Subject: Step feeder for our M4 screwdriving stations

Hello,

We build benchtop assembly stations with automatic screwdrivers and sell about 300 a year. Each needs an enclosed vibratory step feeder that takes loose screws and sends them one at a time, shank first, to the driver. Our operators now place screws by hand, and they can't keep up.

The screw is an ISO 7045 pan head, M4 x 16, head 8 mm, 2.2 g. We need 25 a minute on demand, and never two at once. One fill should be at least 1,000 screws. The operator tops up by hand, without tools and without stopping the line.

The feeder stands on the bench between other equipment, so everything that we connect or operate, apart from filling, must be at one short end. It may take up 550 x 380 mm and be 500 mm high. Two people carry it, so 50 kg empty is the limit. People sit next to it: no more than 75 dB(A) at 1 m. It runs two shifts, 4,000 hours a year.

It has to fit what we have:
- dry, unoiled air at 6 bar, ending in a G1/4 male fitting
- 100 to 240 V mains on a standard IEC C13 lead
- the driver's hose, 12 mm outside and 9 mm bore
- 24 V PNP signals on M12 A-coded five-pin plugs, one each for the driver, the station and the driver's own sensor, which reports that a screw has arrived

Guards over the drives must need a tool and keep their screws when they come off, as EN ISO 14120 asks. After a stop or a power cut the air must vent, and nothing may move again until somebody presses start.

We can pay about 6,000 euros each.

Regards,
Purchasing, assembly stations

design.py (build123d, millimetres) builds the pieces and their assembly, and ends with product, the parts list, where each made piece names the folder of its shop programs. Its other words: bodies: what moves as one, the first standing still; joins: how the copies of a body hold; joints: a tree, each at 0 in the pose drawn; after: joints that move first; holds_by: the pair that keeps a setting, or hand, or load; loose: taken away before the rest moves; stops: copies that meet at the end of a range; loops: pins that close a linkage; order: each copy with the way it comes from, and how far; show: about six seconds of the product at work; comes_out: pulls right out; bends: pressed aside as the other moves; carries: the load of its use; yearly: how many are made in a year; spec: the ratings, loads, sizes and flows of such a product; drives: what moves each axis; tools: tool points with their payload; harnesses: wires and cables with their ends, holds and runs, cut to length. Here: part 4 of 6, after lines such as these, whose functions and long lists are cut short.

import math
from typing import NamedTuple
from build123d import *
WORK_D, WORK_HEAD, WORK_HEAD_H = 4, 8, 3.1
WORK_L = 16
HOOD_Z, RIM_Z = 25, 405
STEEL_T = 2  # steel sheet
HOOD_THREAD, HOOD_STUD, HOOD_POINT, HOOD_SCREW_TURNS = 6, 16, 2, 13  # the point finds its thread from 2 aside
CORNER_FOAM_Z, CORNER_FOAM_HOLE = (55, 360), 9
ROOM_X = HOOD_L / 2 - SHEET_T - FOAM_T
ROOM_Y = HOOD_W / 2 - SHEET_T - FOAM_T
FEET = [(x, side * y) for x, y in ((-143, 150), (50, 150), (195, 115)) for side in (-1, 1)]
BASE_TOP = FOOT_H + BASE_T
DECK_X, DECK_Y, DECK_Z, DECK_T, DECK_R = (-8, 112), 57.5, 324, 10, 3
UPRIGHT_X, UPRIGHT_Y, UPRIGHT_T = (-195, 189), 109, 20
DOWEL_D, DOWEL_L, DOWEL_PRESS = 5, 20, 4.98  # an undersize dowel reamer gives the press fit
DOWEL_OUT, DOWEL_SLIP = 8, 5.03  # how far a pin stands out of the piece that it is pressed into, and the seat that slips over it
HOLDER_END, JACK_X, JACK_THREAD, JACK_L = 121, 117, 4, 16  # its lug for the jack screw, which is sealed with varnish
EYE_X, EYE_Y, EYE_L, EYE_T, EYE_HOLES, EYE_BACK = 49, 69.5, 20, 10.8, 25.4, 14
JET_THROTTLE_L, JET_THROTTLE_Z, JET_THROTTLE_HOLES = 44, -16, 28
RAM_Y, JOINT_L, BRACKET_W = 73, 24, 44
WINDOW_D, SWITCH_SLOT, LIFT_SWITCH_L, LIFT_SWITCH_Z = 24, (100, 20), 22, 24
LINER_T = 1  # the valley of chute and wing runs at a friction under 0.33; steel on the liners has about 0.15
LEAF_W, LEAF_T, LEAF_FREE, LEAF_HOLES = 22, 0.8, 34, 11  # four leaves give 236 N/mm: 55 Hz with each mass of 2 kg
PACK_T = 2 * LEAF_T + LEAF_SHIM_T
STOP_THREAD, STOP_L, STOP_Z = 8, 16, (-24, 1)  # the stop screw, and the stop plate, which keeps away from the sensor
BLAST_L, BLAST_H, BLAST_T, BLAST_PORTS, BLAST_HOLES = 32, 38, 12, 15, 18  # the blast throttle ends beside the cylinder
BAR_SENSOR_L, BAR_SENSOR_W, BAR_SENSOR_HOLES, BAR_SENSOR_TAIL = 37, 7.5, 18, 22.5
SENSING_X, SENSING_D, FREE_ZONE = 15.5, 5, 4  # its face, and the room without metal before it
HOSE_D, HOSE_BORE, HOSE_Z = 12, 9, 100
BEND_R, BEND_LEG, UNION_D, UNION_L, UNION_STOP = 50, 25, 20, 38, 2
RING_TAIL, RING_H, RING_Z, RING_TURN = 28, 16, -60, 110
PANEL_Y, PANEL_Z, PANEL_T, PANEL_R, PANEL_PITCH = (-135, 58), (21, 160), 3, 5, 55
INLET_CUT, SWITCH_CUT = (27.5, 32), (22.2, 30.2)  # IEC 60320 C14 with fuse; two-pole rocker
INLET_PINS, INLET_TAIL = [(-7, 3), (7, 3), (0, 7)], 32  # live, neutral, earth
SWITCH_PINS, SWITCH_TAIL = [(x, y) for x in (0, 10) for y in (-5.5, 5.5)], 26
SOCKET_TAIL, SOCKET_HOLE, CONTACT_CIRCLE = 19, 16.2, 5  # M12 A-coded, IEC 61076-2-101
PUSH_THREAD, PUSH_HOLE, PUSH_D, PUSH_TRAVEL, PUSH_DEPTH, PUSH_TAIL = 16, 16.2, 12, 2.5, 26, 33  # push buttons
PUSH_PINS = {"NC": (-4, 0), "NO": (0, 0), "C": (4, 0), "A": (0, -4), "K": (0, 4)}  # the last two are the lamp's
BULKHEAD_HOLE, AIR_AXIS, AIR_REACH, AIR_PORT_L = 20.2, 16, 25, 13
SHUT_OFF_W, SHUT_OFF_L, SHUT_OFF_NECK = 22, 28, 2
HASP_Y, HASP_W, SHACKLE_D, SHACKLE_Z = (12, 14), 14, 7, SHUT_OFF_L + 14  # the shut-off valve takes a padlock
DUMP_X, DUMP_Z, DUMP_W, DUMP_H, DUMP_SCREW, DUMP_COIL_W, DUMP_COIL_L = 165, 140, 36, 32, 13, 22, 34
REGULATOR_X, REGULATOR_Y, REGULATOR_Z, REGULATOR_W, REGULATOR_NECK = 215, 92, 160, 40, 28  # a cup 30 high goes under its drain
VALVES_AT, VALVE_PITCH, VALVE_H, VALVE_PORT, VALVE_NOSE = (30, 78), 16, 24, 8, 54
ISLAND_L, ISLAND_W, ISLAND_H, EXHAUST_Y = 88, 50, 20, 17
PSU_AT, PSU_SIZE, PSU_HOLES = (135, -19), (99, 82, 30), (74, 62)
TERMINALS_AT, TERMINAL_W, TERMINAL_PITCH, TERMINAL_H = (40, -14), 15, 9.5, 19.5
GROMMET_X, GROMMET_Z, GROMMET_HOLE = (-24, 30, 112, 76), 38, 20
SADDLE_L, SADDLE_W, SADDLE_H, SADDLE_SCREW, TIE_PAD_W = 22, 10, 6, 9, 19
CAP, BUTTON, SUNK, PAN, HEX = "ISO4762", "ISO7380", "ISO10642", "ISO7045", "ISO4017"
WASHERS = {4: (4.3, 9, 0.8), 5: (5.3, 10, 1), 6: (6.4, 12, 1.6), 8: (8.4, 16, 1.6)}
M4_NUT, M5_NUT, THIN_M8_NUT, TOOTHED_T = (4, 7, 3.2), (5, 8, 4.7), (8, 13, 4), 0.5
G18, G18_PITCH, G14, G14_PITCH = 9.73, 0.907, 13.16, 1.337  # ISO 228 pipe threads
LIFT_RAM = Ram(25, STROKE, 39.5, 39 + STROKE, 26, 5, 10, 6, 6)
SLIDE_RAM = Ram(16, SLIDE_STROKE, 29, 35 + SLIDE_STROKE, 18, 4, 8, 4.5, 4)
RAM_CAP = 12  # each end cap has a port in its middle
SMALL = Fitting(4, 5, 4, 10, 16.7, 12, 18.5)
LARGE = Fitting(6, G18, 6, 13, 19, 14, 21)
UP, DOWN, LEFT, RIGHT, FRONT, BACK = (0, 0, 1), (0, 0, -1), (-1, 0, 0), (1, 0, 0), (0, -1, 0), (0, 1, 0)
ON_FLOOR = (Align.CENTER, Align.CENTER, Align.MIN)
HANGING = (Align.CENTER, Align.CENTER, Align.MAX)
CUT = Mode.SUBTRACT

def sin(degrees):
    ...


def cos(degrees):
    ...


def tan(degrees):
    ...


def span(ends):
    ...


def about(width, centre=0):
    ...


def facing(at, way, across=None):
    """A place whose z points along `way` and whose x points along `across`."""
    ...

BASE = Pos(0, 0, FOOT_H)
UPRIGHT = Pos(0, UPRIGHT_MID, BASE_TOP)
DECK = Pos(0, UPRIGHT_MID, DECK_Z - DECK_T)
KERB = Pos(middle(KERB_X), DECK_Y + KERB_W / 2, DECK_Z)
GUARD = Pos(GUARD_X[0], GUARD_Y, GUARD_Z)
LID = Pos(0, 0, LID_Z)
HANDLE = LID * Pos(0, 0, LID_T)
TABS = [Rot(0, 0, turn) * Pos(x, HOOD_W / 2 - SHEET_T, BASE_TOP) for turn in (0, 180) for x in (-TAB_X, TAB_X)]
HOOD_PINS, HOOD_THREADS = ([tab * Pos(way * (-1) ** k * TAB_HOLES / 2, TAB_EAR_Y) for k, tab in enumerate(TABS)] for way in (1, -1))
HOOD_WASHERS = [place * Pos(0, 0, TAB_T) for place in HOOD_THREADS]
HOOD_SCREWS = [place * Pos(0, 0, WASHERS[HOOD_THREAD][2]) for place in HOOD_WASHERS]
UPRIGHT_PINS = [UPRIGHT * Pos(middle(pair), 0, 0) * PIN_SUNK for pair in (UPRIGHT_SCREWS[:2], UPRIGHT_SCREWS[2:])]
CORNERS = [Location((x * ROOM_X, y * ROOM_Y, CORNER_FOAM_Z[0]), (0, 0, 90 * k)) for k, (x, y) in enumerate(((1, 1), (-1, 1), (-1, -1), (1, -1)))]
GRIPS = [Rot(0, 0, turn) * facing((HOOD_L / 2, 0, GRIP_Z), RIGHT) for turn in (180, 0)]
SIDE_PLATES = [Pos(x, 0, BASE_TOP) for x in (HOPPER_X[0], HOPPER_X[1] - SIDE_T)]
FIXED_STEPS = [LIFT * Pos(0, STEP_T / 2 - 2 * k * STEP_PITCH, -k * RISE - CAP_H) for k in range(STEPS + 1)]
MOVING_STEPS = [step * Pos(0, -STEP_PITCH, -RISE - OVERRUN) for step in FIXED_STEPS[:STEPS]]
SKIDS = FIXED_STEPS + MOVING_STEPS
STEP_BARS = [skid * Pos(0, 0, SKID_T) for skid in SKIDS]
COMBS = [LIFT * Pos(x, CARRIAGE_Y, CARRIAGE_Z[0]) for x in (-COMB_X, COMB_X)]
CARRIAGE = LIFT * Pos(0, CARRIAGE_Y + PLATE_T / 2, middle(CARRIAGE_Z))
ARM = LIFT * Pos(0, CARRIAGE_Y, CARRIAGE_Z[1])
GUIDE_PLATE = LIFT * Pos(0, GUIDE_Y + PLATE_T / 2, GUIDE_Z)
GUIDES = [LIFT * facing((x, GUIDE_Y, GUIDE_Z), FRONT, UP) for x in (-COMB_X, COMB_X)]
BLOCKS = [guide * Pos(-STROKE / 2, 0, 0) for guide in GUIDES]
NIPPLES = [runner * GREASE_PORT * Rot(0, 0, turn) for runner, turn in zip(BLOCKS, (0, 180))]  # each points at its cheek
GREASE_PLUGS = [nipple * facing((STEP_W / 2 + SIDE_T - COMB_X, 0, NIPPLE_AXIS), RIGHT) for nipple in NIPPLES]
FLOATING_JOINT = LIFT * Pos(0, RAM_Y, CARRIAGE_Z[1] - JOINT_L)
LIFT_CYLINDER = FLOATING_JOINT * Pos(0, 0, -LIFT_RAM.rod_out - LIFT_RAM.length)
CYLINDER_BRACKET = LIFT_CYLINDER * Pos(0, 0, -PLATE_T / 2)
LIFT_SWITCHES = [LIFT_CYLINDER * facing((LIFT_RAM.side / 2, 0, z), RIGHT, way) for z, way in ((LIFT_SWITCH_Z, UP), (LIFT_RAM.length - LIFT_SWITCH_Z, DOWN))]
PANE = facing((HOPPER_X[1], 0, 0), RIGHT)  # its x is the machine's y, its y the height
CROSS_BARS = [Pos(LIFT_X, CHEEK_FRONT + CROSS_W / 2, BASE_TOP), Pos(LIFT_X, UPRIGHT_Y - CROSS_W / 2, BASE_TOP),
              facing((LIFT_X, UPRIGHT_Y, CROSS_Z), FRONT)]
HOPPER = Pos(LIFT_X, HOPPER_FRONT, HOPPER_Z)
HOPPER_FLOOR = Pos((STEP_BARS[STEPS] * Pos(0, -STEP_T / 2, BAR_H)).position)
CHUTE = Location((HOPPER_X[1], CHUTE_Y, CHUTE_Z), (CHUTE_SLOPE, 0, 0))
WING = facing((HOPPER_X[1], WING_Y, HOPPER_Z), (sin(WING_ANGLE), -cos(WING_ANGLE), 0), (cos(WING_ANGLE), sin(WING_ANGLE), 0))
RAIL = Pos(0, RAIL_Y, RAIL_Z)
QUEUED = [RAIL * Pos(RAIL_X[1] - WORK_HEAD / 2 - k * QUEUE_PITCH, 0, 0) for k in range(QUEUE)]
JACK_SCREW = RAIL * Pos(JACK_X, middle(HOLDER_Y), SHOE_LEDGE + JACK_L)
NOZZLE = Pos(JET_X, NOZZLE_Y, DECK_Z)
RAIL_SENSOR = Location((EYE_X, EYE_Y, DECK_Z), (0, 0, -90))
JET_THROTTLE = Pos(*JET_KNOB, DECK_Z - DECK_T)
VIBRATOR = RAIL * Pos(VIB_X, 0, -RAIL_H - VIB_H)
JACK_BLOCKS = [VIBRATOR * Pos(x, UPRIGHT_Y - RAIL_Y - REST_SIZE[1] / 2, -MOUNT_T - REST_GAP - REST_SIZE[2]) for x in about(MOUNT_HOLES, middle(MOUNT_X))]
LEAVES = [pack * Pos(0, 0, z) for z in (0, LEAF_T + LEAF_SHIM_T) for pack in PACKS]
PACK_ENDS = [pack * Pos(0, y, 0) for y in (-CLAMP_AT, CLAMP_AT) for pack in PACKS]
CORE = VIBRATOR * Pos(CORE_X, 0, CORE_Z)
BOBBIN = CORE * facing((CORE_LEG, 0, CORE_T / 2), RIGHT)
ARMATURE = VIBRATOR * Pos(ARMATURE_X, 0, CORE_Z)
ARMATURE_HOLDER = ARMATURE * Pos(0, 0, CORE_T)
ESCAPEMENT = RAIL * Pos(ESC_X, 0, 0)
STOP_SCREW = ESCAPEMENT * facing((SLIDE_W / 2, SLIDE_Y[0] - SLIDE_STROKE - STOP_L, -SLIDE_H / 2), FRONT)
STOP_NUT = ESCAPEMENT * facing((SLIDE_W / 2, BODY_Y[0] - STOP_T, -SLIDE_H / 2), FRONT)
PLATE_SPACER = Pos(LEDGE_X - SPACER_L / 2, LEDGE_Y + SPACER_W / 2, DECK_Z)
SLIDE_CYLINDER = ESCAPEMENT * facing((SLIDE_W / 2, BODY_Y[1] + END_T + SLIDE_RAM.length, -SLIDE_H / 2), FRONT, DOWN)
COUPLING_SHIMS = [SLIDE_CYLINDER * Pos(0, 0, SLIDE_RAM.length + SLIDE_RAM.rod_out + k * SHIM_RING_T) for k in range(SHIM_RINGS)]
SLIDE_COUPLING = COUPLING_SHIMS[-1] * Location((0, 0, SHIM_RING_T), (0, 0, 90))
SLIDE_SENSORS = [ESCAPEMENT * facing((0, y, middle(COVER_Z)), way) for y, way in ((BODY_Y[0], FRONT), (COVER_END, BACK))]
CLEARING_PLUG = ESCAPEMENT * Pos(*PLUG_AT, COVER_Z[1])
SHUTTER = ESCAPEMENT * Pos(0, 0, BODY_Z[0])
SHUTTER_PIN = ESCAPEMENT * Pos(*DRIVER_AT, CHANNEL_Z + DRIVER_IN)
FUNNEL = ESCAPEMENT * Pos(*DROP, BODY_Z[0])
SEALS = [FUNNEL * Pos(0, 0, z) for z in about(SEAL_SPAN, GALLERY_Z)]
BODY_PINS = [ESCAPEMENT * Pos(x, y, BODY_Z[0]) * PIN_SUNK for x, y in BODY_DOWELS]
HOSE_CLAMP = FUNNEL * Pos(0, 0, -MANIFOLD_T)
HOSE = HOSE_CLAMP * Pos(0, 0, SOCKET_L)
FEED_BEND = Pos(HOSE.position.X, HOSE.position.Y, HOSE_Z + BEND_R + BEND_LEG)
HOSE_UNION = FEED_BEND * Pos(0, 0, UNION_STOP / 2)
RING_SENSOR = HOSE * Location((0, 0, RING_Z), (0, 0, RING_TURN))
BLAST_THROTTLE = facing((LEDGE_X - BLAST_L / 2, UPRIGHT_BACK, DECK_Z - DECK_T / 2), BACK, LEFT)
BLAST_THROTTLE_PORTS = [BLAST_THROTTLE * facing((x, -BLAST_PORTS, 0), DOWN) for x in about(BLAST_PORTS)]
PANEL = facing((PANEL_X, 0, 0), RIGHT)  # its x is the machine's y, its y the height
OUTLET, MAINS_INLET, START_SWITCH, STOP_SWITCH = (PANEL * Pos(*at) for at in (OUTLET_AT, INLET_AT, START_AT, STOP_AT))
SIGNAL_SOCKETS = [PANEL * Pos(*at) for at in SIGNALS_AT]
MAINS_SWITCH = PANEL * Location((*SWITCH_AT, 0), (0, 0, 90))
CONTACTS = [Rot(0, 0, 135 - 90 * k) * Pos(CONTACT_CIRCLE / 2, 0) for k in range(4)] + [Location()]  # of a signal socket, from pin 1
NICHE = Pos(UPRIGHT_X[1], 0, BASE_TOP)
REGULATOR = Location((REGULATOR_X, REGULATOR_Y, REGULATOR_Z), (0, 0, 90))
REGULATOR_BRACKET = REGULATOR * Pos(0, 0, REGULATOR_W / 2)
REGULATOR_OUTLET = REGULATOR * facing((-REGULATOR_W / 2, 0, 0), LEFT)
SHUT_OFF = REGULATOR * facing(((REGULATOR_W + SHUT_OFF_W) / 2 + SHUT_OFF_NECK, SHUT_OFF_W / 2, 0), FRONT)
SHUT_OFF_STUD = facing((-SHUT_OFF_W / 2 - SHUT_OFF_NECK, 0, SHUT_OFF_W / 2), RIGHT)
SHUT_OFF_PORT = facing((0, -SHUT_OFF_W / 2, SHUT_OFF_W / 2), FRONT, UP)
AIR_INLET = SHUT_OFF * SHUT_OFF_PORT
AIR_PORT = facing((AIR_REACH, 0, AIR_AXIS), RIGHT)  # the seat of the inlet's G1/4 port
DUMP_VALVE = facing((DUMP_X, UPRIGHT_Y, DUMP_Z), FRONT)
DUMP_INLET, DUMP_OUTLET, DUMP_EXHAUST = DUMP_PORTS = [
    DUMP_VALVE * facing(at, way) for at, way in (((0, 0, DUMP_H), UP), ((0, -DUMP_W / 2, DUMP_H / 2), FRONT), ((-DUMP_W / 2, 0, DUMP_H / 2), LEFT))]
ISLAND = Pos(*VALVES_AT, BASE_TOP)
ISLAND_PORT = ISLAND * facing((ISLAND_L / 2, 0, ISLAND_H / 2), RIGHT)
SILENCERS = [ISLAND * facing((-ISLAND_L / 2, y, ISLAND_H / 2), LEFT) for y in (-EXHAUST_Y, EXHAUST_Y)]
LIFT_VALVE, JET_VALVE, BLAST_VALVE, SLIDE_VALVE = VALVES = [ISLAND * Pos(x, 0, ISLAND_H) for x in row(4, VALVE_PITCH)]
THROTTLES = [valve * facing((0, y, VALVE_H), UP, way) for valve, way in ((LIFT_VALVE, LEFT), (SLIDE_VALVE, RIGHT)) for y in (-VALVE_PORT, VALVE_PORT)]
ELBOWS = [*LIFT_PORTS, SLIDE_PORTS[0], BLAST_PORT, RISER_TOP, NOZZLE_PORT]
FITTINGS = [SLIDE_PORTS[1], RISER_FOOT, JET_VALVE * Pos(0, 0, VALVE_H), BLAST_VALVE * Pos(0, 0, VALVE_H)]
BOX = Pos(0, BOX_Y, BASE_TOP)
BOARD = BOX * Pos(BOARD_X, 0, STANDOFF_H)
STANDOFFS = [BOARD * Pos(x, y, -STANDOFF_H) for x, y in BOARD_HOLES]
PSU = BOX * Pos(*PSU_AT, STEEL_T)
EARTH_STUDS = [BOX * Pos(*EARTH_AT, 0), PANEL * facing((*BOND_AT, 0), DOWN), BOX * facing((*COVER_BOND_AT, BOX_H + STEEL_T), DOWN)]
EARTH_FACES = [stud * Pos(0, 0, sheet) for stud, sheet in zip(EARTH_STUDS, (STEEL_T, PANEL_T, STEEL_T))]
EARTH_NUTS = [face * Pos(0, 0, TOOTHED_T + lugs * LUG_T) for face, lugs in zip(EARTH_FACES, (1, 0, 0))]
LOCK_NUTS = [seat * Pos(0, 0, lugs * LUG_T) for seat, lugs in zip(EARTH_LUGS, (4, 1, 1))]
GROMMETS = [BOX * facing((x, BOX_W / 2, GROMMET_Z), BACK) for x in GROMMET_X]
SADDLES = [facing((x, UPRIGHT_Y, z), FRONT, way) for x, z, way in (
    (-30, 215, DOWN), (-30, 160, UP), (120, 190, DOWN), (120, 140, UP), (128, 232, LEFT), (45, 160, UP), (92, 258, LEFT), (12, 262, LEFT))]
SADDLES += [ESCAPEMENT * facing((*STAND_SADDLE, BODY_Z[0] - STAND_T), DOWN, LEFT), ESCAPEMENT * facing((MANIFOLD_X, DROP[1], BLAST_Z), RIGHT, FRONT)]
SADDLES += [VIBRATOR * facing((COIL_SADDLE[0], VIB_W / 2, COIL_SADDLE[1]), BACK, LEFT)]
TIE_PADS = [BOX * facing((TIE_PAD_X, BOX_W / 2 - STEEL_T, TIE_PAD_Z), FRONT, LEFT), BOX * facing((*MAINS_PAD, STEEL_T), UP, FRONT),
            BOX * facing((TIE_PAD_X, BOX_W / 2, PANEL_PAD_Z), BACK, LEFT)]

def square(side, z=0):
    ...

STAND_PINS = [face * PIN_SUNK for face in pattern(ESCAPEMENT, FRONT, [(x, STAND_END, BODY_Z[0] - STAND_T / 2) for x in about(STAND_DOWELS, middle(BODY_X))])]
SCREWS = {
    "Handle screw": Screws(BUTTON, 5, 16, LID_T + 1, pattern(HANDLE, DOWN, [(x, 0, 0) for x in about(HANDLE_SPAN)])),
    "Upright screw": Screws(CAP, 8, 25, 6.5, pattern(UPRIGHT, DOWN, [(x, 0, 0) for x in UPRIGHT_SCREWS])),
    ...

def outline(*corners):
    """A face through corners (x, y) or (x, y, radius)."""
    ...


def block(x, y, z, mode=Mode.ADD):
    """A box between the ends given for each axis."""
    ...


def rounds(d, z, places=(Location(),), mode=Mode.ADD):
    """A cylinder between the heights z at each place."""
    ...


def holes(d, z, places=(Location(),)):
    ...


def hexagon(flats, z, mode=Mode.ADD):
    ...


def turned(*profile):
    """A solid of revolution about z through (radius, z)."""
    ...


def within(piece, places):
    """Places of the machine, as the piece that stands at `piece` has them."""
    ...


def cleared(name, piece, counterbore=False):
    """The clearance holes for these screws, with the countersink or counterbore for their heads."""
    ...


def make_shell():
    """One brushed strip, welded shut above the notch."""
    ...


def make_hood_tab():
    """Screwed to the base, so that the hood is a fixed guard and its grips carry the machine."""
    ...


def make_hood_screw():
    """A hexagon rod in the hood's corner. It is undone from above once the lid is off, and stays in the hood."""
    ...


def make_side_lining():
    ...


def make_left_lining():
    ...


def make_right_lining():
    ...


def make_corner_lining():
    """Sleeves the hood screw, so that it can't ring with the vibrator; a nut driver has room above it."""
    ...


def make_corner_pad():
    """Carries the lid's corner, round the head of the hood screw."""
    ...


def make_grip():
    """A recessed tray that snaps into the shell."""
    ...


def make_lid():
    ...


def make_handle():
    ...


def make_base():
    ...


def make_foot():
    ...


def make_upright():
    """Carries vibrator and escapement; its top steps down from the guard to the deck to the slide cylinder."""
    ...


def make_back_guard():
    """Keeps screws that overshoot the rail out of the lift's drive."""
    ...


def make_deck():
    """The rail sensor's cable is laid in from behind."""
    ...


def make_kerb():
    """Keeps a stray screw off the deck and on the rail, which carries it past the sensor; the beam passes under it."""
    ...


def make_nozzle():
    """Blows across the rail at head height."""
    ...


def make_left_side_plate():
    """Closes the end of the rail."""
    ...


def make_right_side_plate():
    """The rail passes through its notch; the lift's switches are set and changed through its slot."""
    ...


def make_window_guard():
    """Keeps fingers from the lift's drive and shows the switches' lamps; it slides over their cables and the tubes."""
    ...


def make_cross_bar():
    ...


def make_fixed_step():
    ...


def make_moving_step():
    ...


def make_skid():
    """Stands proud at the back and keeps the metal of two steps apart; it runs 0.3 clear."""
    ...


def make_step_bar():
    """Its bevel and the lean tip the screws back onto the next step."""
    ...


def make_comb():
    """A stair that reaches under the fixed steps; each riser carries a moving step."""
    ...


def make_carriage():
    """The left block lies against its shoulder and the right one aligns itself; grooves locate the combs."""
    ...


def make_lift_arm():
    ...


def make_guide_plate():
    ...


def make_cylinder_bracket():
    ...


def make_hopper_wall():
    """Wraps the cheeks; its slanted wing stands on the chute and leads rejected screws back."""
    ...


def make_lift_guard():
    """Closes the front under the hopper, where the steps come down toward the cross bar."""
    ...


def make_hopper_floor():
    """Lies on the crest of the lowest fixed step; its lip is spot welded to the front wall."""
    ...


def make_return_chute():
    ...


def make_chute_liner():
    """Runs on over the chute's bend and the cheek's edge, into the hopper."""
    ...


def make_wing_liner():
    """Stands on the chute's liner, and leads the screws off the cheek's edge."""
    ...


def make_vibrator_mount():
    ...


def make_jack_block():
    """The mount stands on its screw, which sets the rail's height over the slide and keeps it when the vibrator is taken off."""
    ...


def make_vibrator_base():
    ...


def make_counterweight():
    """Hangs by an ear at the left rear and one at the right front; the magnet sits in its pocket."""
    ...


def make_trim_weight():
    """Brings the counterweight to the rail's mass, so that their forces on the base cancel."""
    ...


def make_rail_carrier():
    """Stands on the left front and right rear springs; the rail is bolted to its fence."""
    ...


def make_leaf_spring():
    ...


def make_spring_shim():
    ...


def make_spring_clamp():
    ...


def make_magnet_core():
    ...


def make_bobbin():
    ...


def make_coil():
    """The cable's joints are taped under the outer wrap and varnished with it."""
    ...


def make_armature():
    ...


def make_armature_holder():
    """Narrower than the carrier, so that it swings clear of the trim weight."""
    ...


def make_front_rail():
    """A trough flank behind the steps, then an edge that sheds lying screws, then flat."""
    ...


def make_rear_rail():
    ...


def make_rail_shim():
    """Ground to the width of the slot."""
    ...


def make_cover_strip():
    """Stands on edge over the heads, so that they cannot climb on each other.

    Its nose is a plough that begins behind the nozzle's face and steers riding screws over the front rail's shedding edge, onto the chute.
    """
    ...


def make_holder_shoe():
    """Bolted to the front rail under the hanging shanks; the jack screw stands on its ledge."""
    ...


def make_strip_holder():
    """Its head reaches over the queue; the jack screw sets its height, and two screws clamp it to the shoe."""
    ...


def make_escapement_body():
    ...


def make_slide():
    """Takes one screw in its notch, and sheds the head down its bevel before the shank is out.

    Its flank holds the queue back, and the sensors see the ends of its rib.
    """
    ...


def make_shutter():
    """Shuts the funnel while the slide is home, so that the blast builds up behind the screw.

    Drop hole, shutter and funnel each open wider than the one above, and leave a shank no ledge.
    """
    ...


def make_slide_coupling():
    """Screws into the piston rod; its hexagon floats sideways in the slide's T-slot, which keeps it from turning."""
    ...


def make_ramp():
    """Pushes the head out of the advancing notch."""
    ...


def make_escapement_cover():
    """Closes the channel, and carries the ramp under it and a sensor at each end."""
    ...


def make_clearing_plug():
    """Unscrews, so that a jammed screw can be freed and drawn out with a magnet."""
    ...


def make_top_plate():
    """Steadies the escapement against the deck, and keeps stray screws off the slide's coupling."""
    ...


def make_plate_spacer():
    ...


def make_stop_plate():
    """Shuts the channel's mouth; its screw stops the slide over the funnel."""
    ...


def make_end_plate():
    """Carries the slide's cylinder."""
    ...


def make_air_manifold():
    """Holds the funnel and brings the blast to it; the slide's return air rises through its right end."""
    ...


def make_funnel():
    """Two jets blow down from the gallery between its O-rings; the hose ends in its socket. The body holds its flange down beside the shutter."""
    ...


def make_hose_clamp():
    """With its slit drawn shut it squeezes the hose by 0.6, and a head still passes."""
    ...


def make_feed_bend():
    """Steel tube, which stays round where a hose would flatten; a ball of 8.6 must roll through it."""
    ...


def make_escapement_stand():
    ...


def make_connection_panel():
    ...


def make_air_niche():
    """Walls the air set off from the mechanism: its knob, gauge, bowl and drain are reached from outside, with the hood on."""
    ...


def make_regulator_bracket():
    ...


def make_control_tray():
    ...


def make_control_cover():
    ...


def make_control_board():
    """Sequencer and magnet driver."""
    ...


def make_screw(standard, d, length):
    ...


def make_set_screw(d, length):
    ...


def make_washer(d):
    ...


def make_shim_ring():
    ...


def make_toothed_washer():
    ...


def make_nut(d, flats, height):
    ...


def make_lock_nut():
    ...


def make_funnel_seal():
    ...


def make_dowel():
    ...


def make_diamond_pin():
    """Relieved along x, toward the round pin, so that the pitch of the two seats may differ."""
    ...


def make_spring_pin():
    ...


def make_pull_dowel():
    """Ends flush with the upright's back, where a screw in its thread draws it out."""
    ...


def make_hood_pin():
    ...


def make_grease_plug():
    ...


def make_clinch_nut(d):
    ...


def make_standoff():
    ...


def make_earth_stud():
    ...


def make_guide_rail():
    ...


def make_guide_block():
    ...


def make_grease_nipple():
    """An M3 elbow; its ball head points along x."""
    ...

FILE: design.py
def make_cylinder_body(ram):
    half, barrel = ram.side / 2, (RAM_CAP, ram.length - RAM_CAP)
    corners = [Pos(*at) for at in square(ram.holes)]
    with BuildPart() as body:
        with BuildSketch(Plane.XY, Plane.XY.offset(barrel[1])):
            RectangleRounded(ram.side, ram.side, 0.1 * ram.side)
        extrude(amount=RAM_CAP)
        with BuildSketch(Plane.XY.offset(RAM_CAP)):
            RectangleRounded(ram.side - 0.6, ram.side - 0.6, 0.1 * ram.side)
            Circle(ram.bore / 2, mode=CUT)
            with PolarLocations(half - 1, 3, 180, 270):  # T-grooves for switches
                Rectangle(3, 5.2, mode=CUT)
            with PolarLocations(half - 3.4, 3, 180, 270):
                Rectangle(2.2, 6.4, mode=CUT)
        extrude(amount=span(barrel))
        holes(ram.rod + 0.1, (barrel[1], ram.length))
        holes(ram.screw, (0, 2 * ram.screw), corners)
        holes(ram.screw, (ram.length - 2 * ram.screw, ram.length), corners)
        holes(5, (-5, 0), [facing((0, half, z), BACK) for z in (RAM_CAP / 2, ram.length - RAM_CAP / 2)])  # M5 ports
        holes(2, (ram.bore / 2 - 3 - half, 0), [facing((0, half, z), BACK) for z in (RAM_CAP / 2, ram.length - RAM_CAP / 2)])
        holes(2.5, (RAM_CAP / 2 - 1.5, ram.length - RAM_CAP / 2 + 1.5), [Pos(0, ram.bore / 2 - 2, 0)])
    return body.part


def make_cylinder_rod(ram):
    top = ram.length + ram.rod_out
    with BuildPart() as rod:
        rounds(ram.bore - 0.1, (RAM_CAP, ram.length - RAM_CAP - ram.stroke))
        rounds(ram.rod, (RAM_CAP, top))
        with Locations((0, 0, top)), GridLocations(ram.rod + 1, 0, 2, 1):  # spanner flats
            Box(2, ram.rod, ram.rod_out - 1, align=HANGING, mode=CUT)
        holes(ram.rod_thread, (top - 12, top))
    return rod.part


def make_floating_joint():
    with BuildPart() as joint:
        rounds(6, (-9, 0))
        hexagon(10, (0, 4))
        rounds(6, (4, 7))
        hexagon(17, (7, JOINT_L))
        holes(6, (JOINT_L - 10, JOINT_L))
    return joint.part


# ---------------------------------------------------------------- bought: air


def make_fitting(size):
    with BuildPart() as fitting:
        rounds(size.thread, (-size.thread_l, 0))
        hexagon(size.body, (0, size.thread_l))
        rounds(size.body - 0.4, (0, size.height - 2.2))
        rounds(size.tube + 4, (0, size.height))  # release collar
        holes(size.tube + 0.2, (2, size.height))
        holes(size.tube - 1.5, (-size.thread_l, 2))
    return fitting.part


def make_elbow(size):
    branch = [facing((0, 0, size.axis), RIGHT)]
    with BuildPart() as elbow:
        rounds(size.body, (size.thread_l, size.axis + size.body / 2 + 1))
        fillet(elbow.faces().sort_by(Axis.Z)[-1].edges(), 1)
        rounds(size.thread, (-size.thread_l, 0))
        hexagon(size.body - 2, (0, size.thread_l))
        rounds(size.body - 0.4, (0, size.reach - 2.2), branch)
        rounds(size.tube + 4, (0, size.reach), branch)
        holes(size.tube + 0.2, (3.5, size.reach), branch)
        holes(size.tube - 1.6, (0, 3.5), branch)
        holes(size.tube - 1.5, (-size.thread_l, size.axis + size.tube / 2))
    return elbow.part


def make_throttle():
    """An elbow with a one-way needle valve, free from thread to tube: on the valve it throttles the cylinder's exhaust."""
    with BuildPart() as throttle:
        add(make_elbow(SMALL))
        hexagon(7, (17, 20.5))
        rounds(3, (20, 24))
        rounds(7, (24, 28))
    return throttle.part


def make_jet_throttle():
    """An in-line needle valve under the deck, its knob above."""
    line = [facing((0, 0, JET_THROTTLE_Z), RIGHT)]
    with BuildPart() as throttle:
        rounds(19, (DECK_T + 1, DECK_T + 6))
        chamfer(throttle.edges().filter_by(GeomType.CIRCLE), 0.5)
        rounds(8, (0, DECK_T + 1))
        block(about(24), about(35), (-3, 0))
        block(about(16), about(14), (-23, -3))
        rounds(SMALL.body, about(JET_THROTTLE_L), line)
        holes(SMALL.tube + 0.2, about(JET_THROTTLE_L), line)
        cleared("Jet throttle screw", JET_THROTTLE)
    return throttle.part


def make_blast_throttle():
    """A needle valve with both ports on its mounting face, under the deck."""
    ports, top = within(BLAST_THROTTLE, BLAST_THROTTLE_PORTS), 16
    needle = [facing((8, top, BLAST_T / 2), BACK)]
    with BuildPart() as throttle:
        block(about(BLAST_L), (top - BLAST_H, top), (0, BLAST_T))
        fillet(throttle.edges().filter_by(Axis.X).group_by(Axis.Y)[-1], 2)
        rounds(7, (0, 6), needle)
        block(about(8, 8), (top + 4.5, top + 6), about(1, BLAST_T / 2), CUT)
        holes(SMALL.tube + 0.2, (1.5 - BLAST_T, 0), ports)
        holes(2.5, about(BLAST_PORTS), [facing((0, -BLAST_PORTS, BLAST_T - 3), RIGHT)])
        cleared("Blast throttle screw", BLAST_THROTTLE, counterbore=True)
    return throttle.part


def make_silencer():
    with BuildPart() as silencer:
        rounds(G18, (-6, 0))
        hexagon(13, (0, 4))
        with Locations((0, 0, 4)):
            Cone(5.5, 4, 16, align=ON_FLOOR)
        holes(5, (-6, 16))
    return silencer.part


def make_valve_manifold():
    with BuildPart() as manifold:
        Box(ISLAND_L, ISLAND_W, ISLAND_H, align=ON_FLOOR)
        ports = within(ISLAND, [ISLAND_PORT, *SILENCERS])
        holes(G18, (-8.5, 0), ports)
        holes(6, (8 - ISLAND_L, 0), ports)
        holes(4, (-ISLAND_H / 2, 0), within(ISLAND, VALVES))
        holes(3, (-ISLAND_H / 2, 0), within(ISLAND, [valve * Pos(0, y) for valve in VALVES for y in (-EXHAUST_Y, EXHAUST_Y)]))
        holes(3, (-6.5, 0), within(ISLAND, SCREWS["Valve screw"].faces))
        cleared("Island screw", ISLAND)
    return manifold.part


def make_valve(outlets):
    """A 15 wide solenoid valve with M5 outlets on top and its coil toward the front."""
    with BuildPart() as valve:
        Box(VALVE_PITCH - 1, 48, VALVE_H, align=ON_FLOOR)
        block(about(VALVE_PITCH - 2), (-34, -24), (1, VALVE_H))  # pilot
        block(about(VALVE_PITCH - 4), (-VALVE_NOSE, -34), (2, VALVE_H + 4))  # coil
        rounds(4, (VALVE_H, VALVE_H + 1), [Pos(0, -29)])  # hand override
        holes(5, (VALVE_H - 5, VALVE_H), [Pos(0, y) for y in outlets])
        cleared("Valve screw", VALVES[0])
    return valve.part


def make_filter_regulator():
    half = REGULATOR_W / 2
    with BuildPart() as regulator:
        Box(REGULATOR_W, REGULATOR_W, REGULATOR_W)
        fillet(regulator.edges().filter_by(Axis.Z), 5)
        add(turned((0, -half), (16, -half), (16, -80, 10), (4, -80), (4, -90), (0, -90)))  # bowl and drain
        add(turned((0, half), (REGULATOR_NECK / 2, half), (REGULATOR_NECK / 2, half + 12), (13, half + 12), (13, half + 42, 2), (0, half + 42)))
        rounds(30, (half, half + 12), [facing((0, 0, 0), FRONT)])  # gauge
        holes(26, (half + 11, half + 12), [facing((0, 0, 0), FRONT)])
        with BuildSketch(Plane.XZ.offset(half + 11)):  # ticks and pointer
            with PolarLocations(11, 11, 225, -270, endpoint=True):
                Rectangle(2.5, 0.5)
            with PolarLocations(3, 1, 225 - 6 * 27):
                Rectangle(12, 1)
        extrude(amount=-0.3, mode=CUT)
        holes(G18, (half - 8.5, half), [facing((0, 0, 0), way) for way in (LEFT, RIGHT)])
        holes(5, about(REGULATOR_W), [facing((0, 0, 0), RIGHT)])
    return regulator.part


def make_shut_off_valve():
    """An angle valve that screws into the regulator and vents it when shut."""
    half = SHUT_OFF_W / 2
    with BuildPart() as valve:
        Box(SHUT_OFF_W, SHUT_OFF_W, SHUT_OFF_L, align=ON_FLOOR)
        fillet(valve.edges().filter_by(Axis.Z), 3)
        rounds(14, (0, SHUT_OFF_NECK), [SHUT_OFF_STUD])
        rounds(G18, (-6, 0), [SHUT_OFF_STUD])
        block(about(HASP_W), (0, HASP_Y[1]), (SHUT_OFF_L - 2, SHUT_OFF_L))
        block(about(HASP_W), HASP_Y, (SHUT_OFF_L, SHACKLE_Z + 6))
        holes(SHACKLE_D, HASP_Y, [facing((0, 0, SHACKLE_Z), BACK)])
        holes(G18, (-8, 0), [SHUT_OFF_PORT])
        holes(5, (-half - 3, 0), [SHUT_OFF_PORT])
        holes(4.5, (-6, half + SHUT_OFF_NECK), [SHUT_OFF_STUD])
        holes(8.1, (SHUT_OFF_L - 10, SHUT_OFF_L))
    return valve.part


def make_shut_off_knob():
    with BuildPart() as knob:
        rounds(8, (SHUT_OFF_L - 10, SHUT_OFF_L))
        rounds(SHUT_OFF_W, (SHUT_OFF_L, SHUT_OFF_L + 8))
        with BuildSketch(Plane.XY.offset(SHUT_OFF_L + 8)):
            SlotOverall(SHUT_OFF_W - 1, 7)
        extrude(amount=12)
        holes(SHACKLE_D, about(HASP_W), [facing((0, 0, SHACKLE_Z), BACK)])
    return knob.part


def make_dump_valve():
    """Vents the manifold when it has no current, and fills it slowly whenever current or air comes back."""
    ports = within(DUMP_VALVE, DUMP_PORTS)
    with BuildPart() as valve:
        Box(DUMP_W, DUMP_W, DUMP_H, align=ON_FLOOR)
        fillet(valve.edges().filter_by(Axis.Z), 4)
        block(about(DUMP_COIL_W), (DUMP_W / 2, DUMP_W / 2 + DUMP_COIL_L), about(DUMP_COIL_W, DUMP_H / 2))
        holes(G18, (-8.5, 0), ports)
        holes(6, (-DUMP_H / 2 - 3, 0), ports[:1])
        holes(4.5, (-DUMP_W / 2, 0), ports[1:])
        cleared("Dump valve screw", DUMP_VALVE)
    return valve.part


def make_air_inlet():
    """A swivelling elbow from a G1/8 stud to a G1/4 port, ISO 228."""
    with BuildPart() as inlet:
        rounds(G18, (-6, 0))
        hexagon(14, (0, 4))
        rounds(14, (4, AIR_AXIS + 8))
        rounds(12, (-AIR_REACH, 0), [AIR_PORT])
        rounds(20, (-AIR_PORT_L - 3, 0), [AIR_PORT])
        holes(G14, (-AIR_PORT_L, 0), [AIR_PORT])
        holes(5, (-AIR_REACH, 0), [AIR_PORT])
        holes(6, (-6, AIR_AXIS + 3))
    return inlet.part


def make_hose_outlet():
    """A bulkhead union, push-in 12 at both ends, with the hose's bore."""
    with BuildPart() as outlet:
        rounds(20, (-16, 11))
        hexagon(24, (0, 6))
        rounds(HOSE_D + 4, (-18, 13))
        holes(HOSE_D, (-18, -3))
        holes(HOSE_D + 0.1, (-2, 13))
        Hole(HOSE_BORE / 2)
    return outlet.part


def make_hose_union():
    """Push-in 12 at both ends, with the hose's bore."""
    with BuildPart() as union:
        rounds(UNION_D, about(UNION_L - 4))
        rounds(HOSE_D + 4, about(UNION_L))  # release collars
        holes(HOSE_D, (UNION_STOP / 2, UNION_L / 2), [facing((0, 0, 0), way) for way in (UP, DOWN)])
        Hole(HOSE_BORE / 2)
    return union.part


def make_feed_hose():
    """Straight and plumb; the ring sensor sees the screw through it."""
    with BuildPart() as hose:
        Cylinder(HOSE_D / 2, HOSE.position.Z - FEED_BEND.position.Z - UNION_STOP, align=HANGING)
        Hole(HOSE_BORE / 2)
    return hose.part


# ---------------------------------------------------------------- bought: sensors and electrics


def make_rail_sensor():
    """Lies on its side and looks along x; its cable leaves at the back.

    The spot, 0.5 across, passes 1.4 over the rail and 2.1 under the cover strip, and lights only the heads.
    """
    with BuildPart() as sensor:
        Box(EYE_L, 31, EYE_T, align=(Align.MAX, Align.CENTER, Align.MIN))
        fillet(sensor.edges().filter_by(Axis.Z), 2)
        for y, d in ((-4, 2), (4, 6)):  # sender and receiver
            holes(d, (-0.5, 0), [facing((0, y, EYE_T / 2), RIGHT)])
        holes(3.2, (0, EYE_T), [Pos(-EYE_BACK, y) for y in about(EYE_HOLES)])
    return sensor.part


def make_slide_sensor():
    """An inductive bar that senses through its underside at the +x end, where its cable leaves."""
    with BuildPart() as sensor:
        Box(BAR_SENSOR_L, BAR_SENSOR_W, BAR_SENSOR_W, align=ON_FLOOR)
        chamfer(sensor.edges().filter_by(Axis.X), 0.4)
        rounds(4.5, (0, BAR_SENSOR_TAIL), [facing((0, 0, BAR_SENSOR_W / 2), RIGHT)])
        holes(SENSING_D, (0, 0.1), [Pos(SENSING_X, 0)])
        with Locations(*[(x, 0, BAR_SENSOR_W) for x in about(BAR_SENSOR_HOLES)]):
            CounterBoreHole(1.6, 3, 2.5)
    return sensor.part


def make_lift_switch():
    """Clamps in the cylinder's T-groove; its cable leaves at +x."""
    with BuildPart() as switch:
        block(about(LIFT_SWITCH_L), about(5.2), (-4.5, 2))
        holes(2, (1, 2), [Pos(-7, 0)])
    return switch.part


def make_ring_sensor():
    with BuildPart() as sensor:
        with BuildSketch():
            add(outline((-12, -12, 8), (RING_TAIL, -12, 2), (RING_TAIL, 12, 2), (-12, 12, 8)))
            Circle(HOSE_D / 2, mode=CUT)
        extrude(amount=RING_H)
    return sensor.part


def make_mains_inlet():
    """IEC 60320 C14 with a fuse drawer."""
    half = INLET_CUT[0] / 2
    with BuildPart() as inlet:
        with BuildSketch():
            RectangleRounded(31, 36, 2)
        extrude(amount=3)
        with BuildSketch():
            RectangleRounded(INLET_CUT[0] - 0.4, INLET_CUT[1] - 0.4, 2.3)
        extrude(amount=-24)
        with BuildSketch(Plane.XY.offset(3)):
            Polygon((-12.3, -3.3), (12.3, -3.3), (12.3, 8.3), (7.3, 13.3), (-7.3, 13.3), (-12.3, 8.3), align=None)
        extrude(amount=-16.5, mode=CUT)
        for x, y in INLET_PINS:
            block(about(2, x), about(4, y), (-14, 1.5))
            block(about(0.8, x), about(6.3, y), (-INLET_TAIL, -24))
        with BuildSketch(Plane.XZ):  # snaps
            Polygon((half - 0.5, -PANEL_T - 0.1), (half + 0.7, -PANEL_T - 0.1), (half - 0.5, -PANEL_T - 7), align=None)
            mirror(about=Plane.YZ)
        extrude(amount=4, both=True)
        with BuildSketch(Plane.XY.offset(3)):  # the drawer
            with Locations((0, -10.2)):
                Rectangle(24, 8)
                Rectangle(23, 7, mode=CUT)
        extrude(amount=-1.5, mode=CUT)
    return inlet.part


def make_mains_switch():
    width, length = SWITCH_CUT
    with BuildPart() as housing:
        with BuildSketch():
            RectangleRounded(32, 25, 1)
        extrude(amount=2.2)
        Box(length - 0.3, width - 0.3, 17, align=HANGING)
        with BuildSketch(Plane.XZ):  # snaps
            Polygon((length / 2 - 0.2, -PANEL_T), (length / 2 + 0.5, -PANEL_T - 0.1), (length / 2 - 0.2, -11), align=None)
            mirror(about=Plane.YZ)
        extrude(amount=5, both=True)
        block(about(length - 2.3), about(width - 1.7), (-5.7, 2.2), CUT)
        holes(1.3, about(width - 0.8), [facing((0, 0, 1.1), BACK)])
        for x, y in SWITCH_PINS:
            block(about(0.8, x), about(6.3, y), (-SWITCH_TAIL, -17))
    return housing.part


def make_mains_rocker():
    """Stands at off."""
    width, r, tilt = SWITCH_CUT[0], SWITCH_CUT[1] / 2 - 1.3, 8
    with BuildPart() as rocker:
        with BuildSketch(Plane(origin=(0, 0, 1.1), x_dir=(cos(tilt), 0, sin(tilt)), z_dir=FRONT)):
            Circle(r)
            Polygon((0, 1.4), (-r, 1.4 + r * tan(tilt)), (-r, -2), (r, -2), (r, 1.4 + r * tan(tilt)), align=None, mode=Mode.INTERSECT)
        extrude(amount=width / 2 - 1, both=True)
        rounds(1.2, about(width - 0.9), [facing((0, 0, 1.1), BACK)])
    return rocker.part


def make_signal_socket():
    """M12 female, A-coded, five contacts."""
    with BuildPart() as socket:
        rounds(16, (-15, 0))
        rounds(20, (0, 4))
        holes(12, (-5, 4))
        rounds(8, (-5, 3.5))
        block(about(1.4), (3.1, 4), (-5, 4), CUT)
        holes(1.1, (-5, 4), CONTACTS)
        rounds(1.2, (-SOCKET_TAIL, -15), CONTACTS)
    return socket.part


def make_push_switch():
    """Momentary, with a changeover contact and a ring lamp."""
    with BuildPart() as switch:
        rounds(PUSH_THREAD + 2, (0, 2))
        chamfer(switch.faces().sort_by(Axis.Z)[-1].edges(), 0.8)
        rounds(PUSH_THREAD, (-15, 0))
        rounds(PUSH_THREAD - 2, (-PUSH_DEPTH, 0))
        for x, y in PUSH_PINS.values():
            block(about(0.5, x), about(2.8, y), (-PUSH_TAIL, -PUSH_DEPTH))
        holes(14.4, (1.75, 2))
        holes(PUSH_D + 0.2, (-0.5 - PUSH_TRAVEL, 2))
    return switch.part


def make_push_button():
    with BuildPart() as button:
        rounds(PUSH_D, (-0.5, 2.3))
        fillet(button.faces().sort_by(Axis.Z)[-1].edges(), 0.25)
    return button.part


def make_power_supply():
    length, width, height = PSU_SIZE
    with BuildPart() as supply:
        block((-length / 2, TERMINALS_AT[0] - TERMINAL_W / 2), about(width), (0, height))
        Box(length, width, 4, align=ON_FLOOR)
        with Locations(TERMINALS_AT):  # L, N, earth, 0 V, +24 V
            Box(TERMINAL_W, 5 * TERMINAL_PITCH + 1.5, 17, align=ON_FLOOR)
            with GridLocations(0, TERMINAL_PITCH, 1, 6):
                Box(TERMINAL_W, 1.5, 25, align=ON_FLOOR)
            with GridLocations(0, TERMINAL_PITCH, 1, 5):
                Cylinder(3.3, TERMINAL_H, align=ON_FLOOR)
        with Locations((-8.5, 0, height)), GridLocations(8, 8, 8, 8):
            Cylinder(2.5, 2, mode=CUT)
        holes(3, (-3, 0), within(PSU, SCREWS["Supply screw"].faces))
    return supply.part


def make_saddle():
    with BuildPart() as saddle:
        block((-7, SADDLE_L - 7), about(SADDLE_W), (0, 3))
        fillet(saddle.edges().filter_by(Axis.Z), 2)
        Box(9, SADDLE_W, SADDLE_H, align=ON_FLOOR)
        block(about(5.2), about(SADDLE_W), (2, SADDLE_H - 1.8), CUT)  # the tie passes under the bridge
        cleared("Saddle screw", SADDLES[0])
    return saddle.part


def make_tie_pad():
    with BuildPart() as pad:
        Box(TIE_PAD_W, TIE_PAD_W, 2, align=ON_FLOOR)
        fillet(pad.edges().filter_by(Axis.Z), 2)
        Box(9, SADDLE_W, SADDLE_H, align=ON_FLOOR)
        block(about(5.2), about(SADDLE_W), (2, SADDLE_H - 1.8), CUT)
    return pad.part


def make_grommet():
    with BuildPart() as grommet:
        with Locations((0, 0, 1), (0, 0, -STEEL_T - 1)):
            Cylinder(GROMMET_HOLE / 2 + 2.5, 2)
        fillet(grommet.edges().filter_by(GeomType.CIRCLE), 0.8)
        rounds(GROMMET_HOLE, (-STEEL_T, 0))
        Hole(7.5)
    return grommet.part


# ---------------------------------------------------------------- assembly


def fitted(name):
    screws = SCREWS[name]
    return at_each(screws.seats, make_screw(screws.standard, screws.d, screws.length))


def washers_under(name):
    screws = SCREWS[name]
    return at_each([seat * Pos(0, 0, -WASHERS[screws.d][2]) for seat in screws.seats], make_washer(screws.d))


def behind(name, wall=0):
    """Where the nuts of these screws stand."""
    return [face * facing((0, 0, -wall), DOWN) for face in SCREWS[name].faces]


def at_each(places, piece):
    return [place * piece for place in places]


if __name__ == "__main__":
    assembly = Compound(children=[
        BASE * make_base(),  # Base-1
        *at_each([BASE * Pos(x, y) for x, y in FEET], make_foot()),  # Foot
        *at_each(HOOD_PINS, make_hood_pin()),  # Hood pin
        UPRIGHT_PINS[0] * make_dowel(),  # Upright pin-1
        UPRIGHT_PINS[1] * make_diamond_pin(),  # Diamond pin-1
        UPRIGHT * make_upright(),  # Upright-1
        GUARD * make_back_guard(),  # Back guard-1
        DECK * make_deck(),  # Deck-1
        KERB * make_kerb(),  # Kerb-1
        NOZZLE * make_nozzle(),  # Nozzle-1
        RAIL_SENSOR * make_rail_sensor(),  # Rail sensor-1
        JET_THROTTLE * make_jet_throttle(),  # Jet throttle-1
        BLAST_THROTTLE * make_blast_throttle(),  # Blast throttle-1

        Pos(0, 0, HOOD_Z) * make_shell(),  # Shell-1
        *at_each(TABS, make_hood_tab()),  # Hood tab
        *at_each(HOOD_WASHERS, make_washer(HOOD_THREAD)),  # Hood washer
        *at_each(HOOD_SCREWS, make_hood_screw()),  # Hood screw
        *at_each([Rot(0, 0, turn) * facing((0, -ROOM_Y, BASE_TOP), FRONT) for turn in (0, 180)], make_side_lining()),  # Side lining
        facing((-ROOM_X, 0, BASE_TOP), LEFT, FRONT) * make_left_lining(),  # Left lining-1
        facing((ROOM_X, 0, BASE_TOP), RIGHT) * make_right_lining(),  # Right lining-1
        *at_each(CORNERS, make_corner_lining()),  # Corner lining
        *at_each([corner * Pos(0, 0, span(CORNER_FOAM_Z)) for corner in CORNERS], make_corner_pad()),  # Corner pad
        *at_each(GRIPS, make_grip()),  # Grip
        LID * make_lid(),  # Lid-1
        HANDLE * make_handle(),  # Handle-1

        SIDE_PLATES[0] * make_left_side_plate(),  # Left side plate-1
        SIDE_PLATES[1] * make_right_side_plate(),  # Right side plate-1
        PANE * make_window_guard(),  # Window guard-1
        *at_each(GREASE_PLUGS, make_grease_plug()),  # Grease plug
        *at_each(CROSS_BARS, make_cross_bar()),  # Cross bar
        *at_each(FIXED_STEPS, make_fixed_step()),  # Fixed step
        *at_each(MOVING_STEPS, make_moving_step()),  # Moving step
        *at_each(SKIDS, make_skid()),  # Skid
        *at_each(STEP_BARS, make_step_bar()),  # Step bar
        *at_each(COMBS, make_comb()),  # Comb
        CARRIAGE * make_carriage(),  # Carriage-1
        ARM * make_lift_arm(),  # Lift arm-1
        GUIDE_PLATE * make_guide_plate(),  # Guide plate-1
        *at_each(GUIDES, make_guide_rail()),  # Guide rail
        *at_each(BLOCKS, make_guide_block()),  # Guide block
        *at_each(NIPPLES, make_grease_nipple()),  # Grease nipple
        CYLINDER_BRACKET * make_cylinder_bracket(),  # Cylinder bracket-1
        LIFT_CYLINDER * make_cylinder_body(LIFT_RAM),  # Lift cylinder-1
        LIFT_CYLINDER * make_cylinder_rod(LIFT_RAM),  # Lift rod-1
        FLOATING_JOINT * make_floating_joint(),  # Floating joint-1
        *at_each(LIFT_SWITCHES, make_lift_switch()),  # Lift switch
        HOPPER * make_hopper_wall(),  # Hopper wall-1
        HOPPER_FLOOR * make_hopper_floor(),  # Hopper floor-1
        CHUTE * make_return_chute(),  # Return chute-1
        CHUTE * make_chute_liner(),  # Chute liner-1
        WING * Pos(0, 0, -LINER_T) * make_wing_liner(),  # Wing liner-1

        HOPPER * make_lift_guard(),  # Lift guard-1

        *at_each(JACK_BLOCKS, make_jack_block()),  # Jack block
        *at_each(SCREWS["Height screw"].faces, make_nut(*M5_NUT)),  # Height nut
        VIBRATOR * make_vibrator_mount(),  # Vibrator mount-1
        VIBRATOR * make_vibrator_base(),  # Vibrator base-1
        VIBRATOR * make_counterweight(),  # Counterweight-1
        VIBRATOR * make_trim_weight(),  # Trim weight-1
        VIBRATOR * make_rail_carrier(),  # Rail carrier-1
        *at_each(LEAVES, make_leaf_spring()),  # Leaf spring
        *at_each([end * Pos(0, 0, LEAF_T) for end in PACK_ENDS], make_spring_shim()),  # Spring shim
        *at_each([end * Pos(0, 0, PACK_T) for end in PACK_ENDS], make_spring_clamp()),  # Spring clamp
        CORE * make_magnet_core(),  # Magnet core-1
        BOBBIN * make_bobbin(),  # Bobbin-1
        BOBBIN * make_coil(),  # Coil-1
        ARMATURE * make_armature(),  # Armature-1
        ARMATURE_HOLDER * make_armature_holder(),  # Armature holder-1
        RAIL * make_front_rail(),  # Front rail-1
        RAIL * make_rear_rail(),  # Rear rail-1
        RAIL * make_rail_shim(),  # Rail shim-1
        RAIL * make_cover_strip(),  # Cover strip-1
        RAIL * make_holder_shoe(),  # Holder shoe-1
        RAIL * make_strip_holder(),  # Strip holder-1
        JACK_SCREW * make_set_screw(JACK_THREAD, JACK_L),  # Jack screw-1
        *at_each(QUEUED, make_screw(PAN, WORK_D, WORK_L)),  # Fed screw

        ESCAPEMENT * make_escapement_stand(),  # Escapement stand-1
        *at_each([pin * Pos(0, 0, DOWEL_L - DOWEL_OUT - UPRIGHT_T) for pin in STAND_PINS], make_pull_dowel()),  # Stand pin
        *at_each(BODY_PINS, make_dowel()),  # Body pin
        ESCAPEMENT * make_escapement_body(),  # Escapement body-1
        ESCAPEMENT * make_slide(),  # Slide-1
        SHUTTER * make_shutter(),  # Shutter-1
        SHUTTER_PIN * make_spring_pin(),  # Shutter pin-1
        ESCAPEMENT * make_ramp(),  # Ramp-1
        ESCAPEMENT * make_escapement_cover(),  # Escapement cover-1
        CLEARING_PLUG * make_clearing_plug(),  # Clearing plug-1
        ESCAPEMENT * make_top_plate(),  # Top plate-1
        PLATE_SPACER * make_plate_spacer(),  # Plate spacer-1
        ESCAPEMENT * make_stop_plate(),  # Stop plate-1
        STOP_SCREW * make_set_screw(STOP_THREAD, STOP_L),  # Stop screw-1
        STOP_NUT * make_nut(*THIN_M8_NUT),  # Stop nut-1
        ESCAPEMENT * make_end_plate(),  # End plate-1
        SLIDE_CYLINDER * make_cylinder_body(SLIDE_RAM),  # Slide cylinder-1
        SLIDE_CYLINDER * make_cylinder_rod(SLIDE_RAM),  # Slide rod-1
        SLIDE_COUPLING * make_slide_coupling(),  # Slide coupling-1
        *at_each(COUPLING_SHIMS, make_shim_ring()),  # Coupling shim
        *at_each(SLIDE_SENSORS, make_slide_sensor()),  # Slide sensor
        ESCAPEMENT * make_air_manifold(),  # Air manifold-1
        FUNNEL * make_funnel(),  # Funnel-1
        *at_each(SEALS, make_funnel_seal()),  # Funnel seal
        HOSE_CLAMP * make_hose_clamp(),  # Hose clamp-1
        HOSE * make_feed_hose(),  # Feed hose-1
        HOSE_UNION * make_hose_union(),  # Hose union-1
        FEED_BEND * make_feed_bend(),  # Feed bend-1
        RING_SENSOR * make_ring_sensor(),  # Ring sensor-1

        PANEL * make_connection_panel(),  # Connection panel-1
        OUTLET * make_hose_outlet(),  # Hose outlet-1
        OUTLET * Pos(0, 0, -PANEL_T - 5) * make_nut(20, 24, 5),  # Bulkhead nut-1
        NICHE * make_air_niche(),  # Air niche-1
        AIR_INLET * make_air_inlet(),  # Air inlet-1
        REGULATOR_BRACKET * make_regulator_bracket(),  # Regulator bracket-1
        REGULATOR * make_filter_regulator(),  # Filter regulator-1
        REGULATOR_BRACKET * Pos(0, 0, STEEL_T) * make_nut(REGULATOR_NECK, 34, 6),  # Regulator nut-1
        SHUT_OFF * make_shut_off_valve(),  # Shut-off valve-1
        SHUT_OFF * make_shut_off_knob(),  # Shut-off knob-1
        DUMP_VALVE * make_dump_valve(),  # Dump valve-1
        ISLAND * make_valve_manifold(),  # Valve manifold-1
        *at_each([ISLAND_PORT, DUMP_OUTLET, DUMP_INLET, REGULATOR_OUTLET], make_fitting(LARGE)),  # Supply fitting
        *at_each([*SILENCERS, DUMP_EXHAUST], make_silencer()),  # Silencer
        *at_each([LIFT_VALVE, SLIDE_VALVE], make_valve((-VALVE_PORT, VALVE_PORT))),  # Cylinder valve
        *at_each([JET_VALVE, BLAST_VALVE], make_valve((0,))),  # Blow valve
        *at_each(THROTTLES, make_throttle()),  # Throttle
        *at_each(ELBOWS, make_elbow(SMALL)),  # Elbow
        *at_each(FITTINGS, make_fitting(SMALL)),  # Fitting

        BOX * make_control_tray(),  # Control tray-1
        BOX * make_control_cover(),  # Control cover-1
        BOARD * make_control_board(),  # Control board-1
        PSU * make_power_supply(),  # Power supply-1
        MAINS_INLET * make_mains_inlet(),  # Mains inlet-1
        MAINS_SWITCH * make_mains_switch(),  # Mains switch-1
        MAINS_SWITCH * make_mains_rocker(),  # Mains rocker-1
        *at_each(SIGNAL_SOCKETS, make_signal_socket()),  # Signal socket
        *at_each([socket * Pos(0, 0, -PANEL_T - 3) for socket in SIGNAL_SOCKETS], make_nut(16, 19, 3)),  # Socket nut
        START_SWITCH * make_push_switch(),  # Start switch-1
        START_SWITCH * make_push_button(),  # Start button-1
        STOP_SWITCH * make_push_switch(),  # Stop switch-1
        STOP_SWITCH * make_push_button(),  # Stop button-1
        *at_each([switch * Pos(0, 0, -PANEL_T - 3) for switch in (START_SWITCH, STOP_SWITCH)], make_nut(PUSH_THREAD, 18, 3)),  # Switch nut
        *at_each(GROMMETS, make_grommet()),  # Grommet
        *at_each(STANDOFFS, make_standoff()),  # Standoff
        *at_each(EARTH_STUDS, make_earth_stud()),  # Earth stud
        *at_each(EARTH_FACES, make_toothed_washer()),  # Toothed washer
        *at_each(EARTH_NUTS, make_nut(*M4_NUT)),  # Earth nut
        *at_each(LOCK_NUTS, make_lock_nut()),  # Earth lock nut
        *at_each(TIE_PADS, make_tie_pad()),  # Tie pad
        *at_each(SADDLES, make_saddle()),  # Tie saddle
        *at_each(behind("Box screw", STEEL_T), make_clinch_nut(4)),  # Clinch nut

        *at_each(behind("Rail bolt") + behind("Holder bolt"), make_lock_nut()),  # Rail nut
        *washers_under("Handle screw"),  # Handle washer
        *washers_under("Guard screw"),  # Guard washer
        *washers_under("Mount screw"),  # Mount washer
        *fitted("Handle screw"),  # Handle screw
        *fitted("Upright screw"),  # Upright screw
        *fitted("Guard screw"),  # Guard screw
        *fitted("Small guard screw"),  # Small guard screw
        *fitted("Deck screw"),  # Deck screw
        *fitted("Kerb screw"),  # Kerb screw
        *fitted("Nozzle screw"),  # Nozzle screw
        *fitted("Rail sensor screw"),  # Rail sensor screw
        *fitted("Jet throttle screw"),  # Jet throttle screw
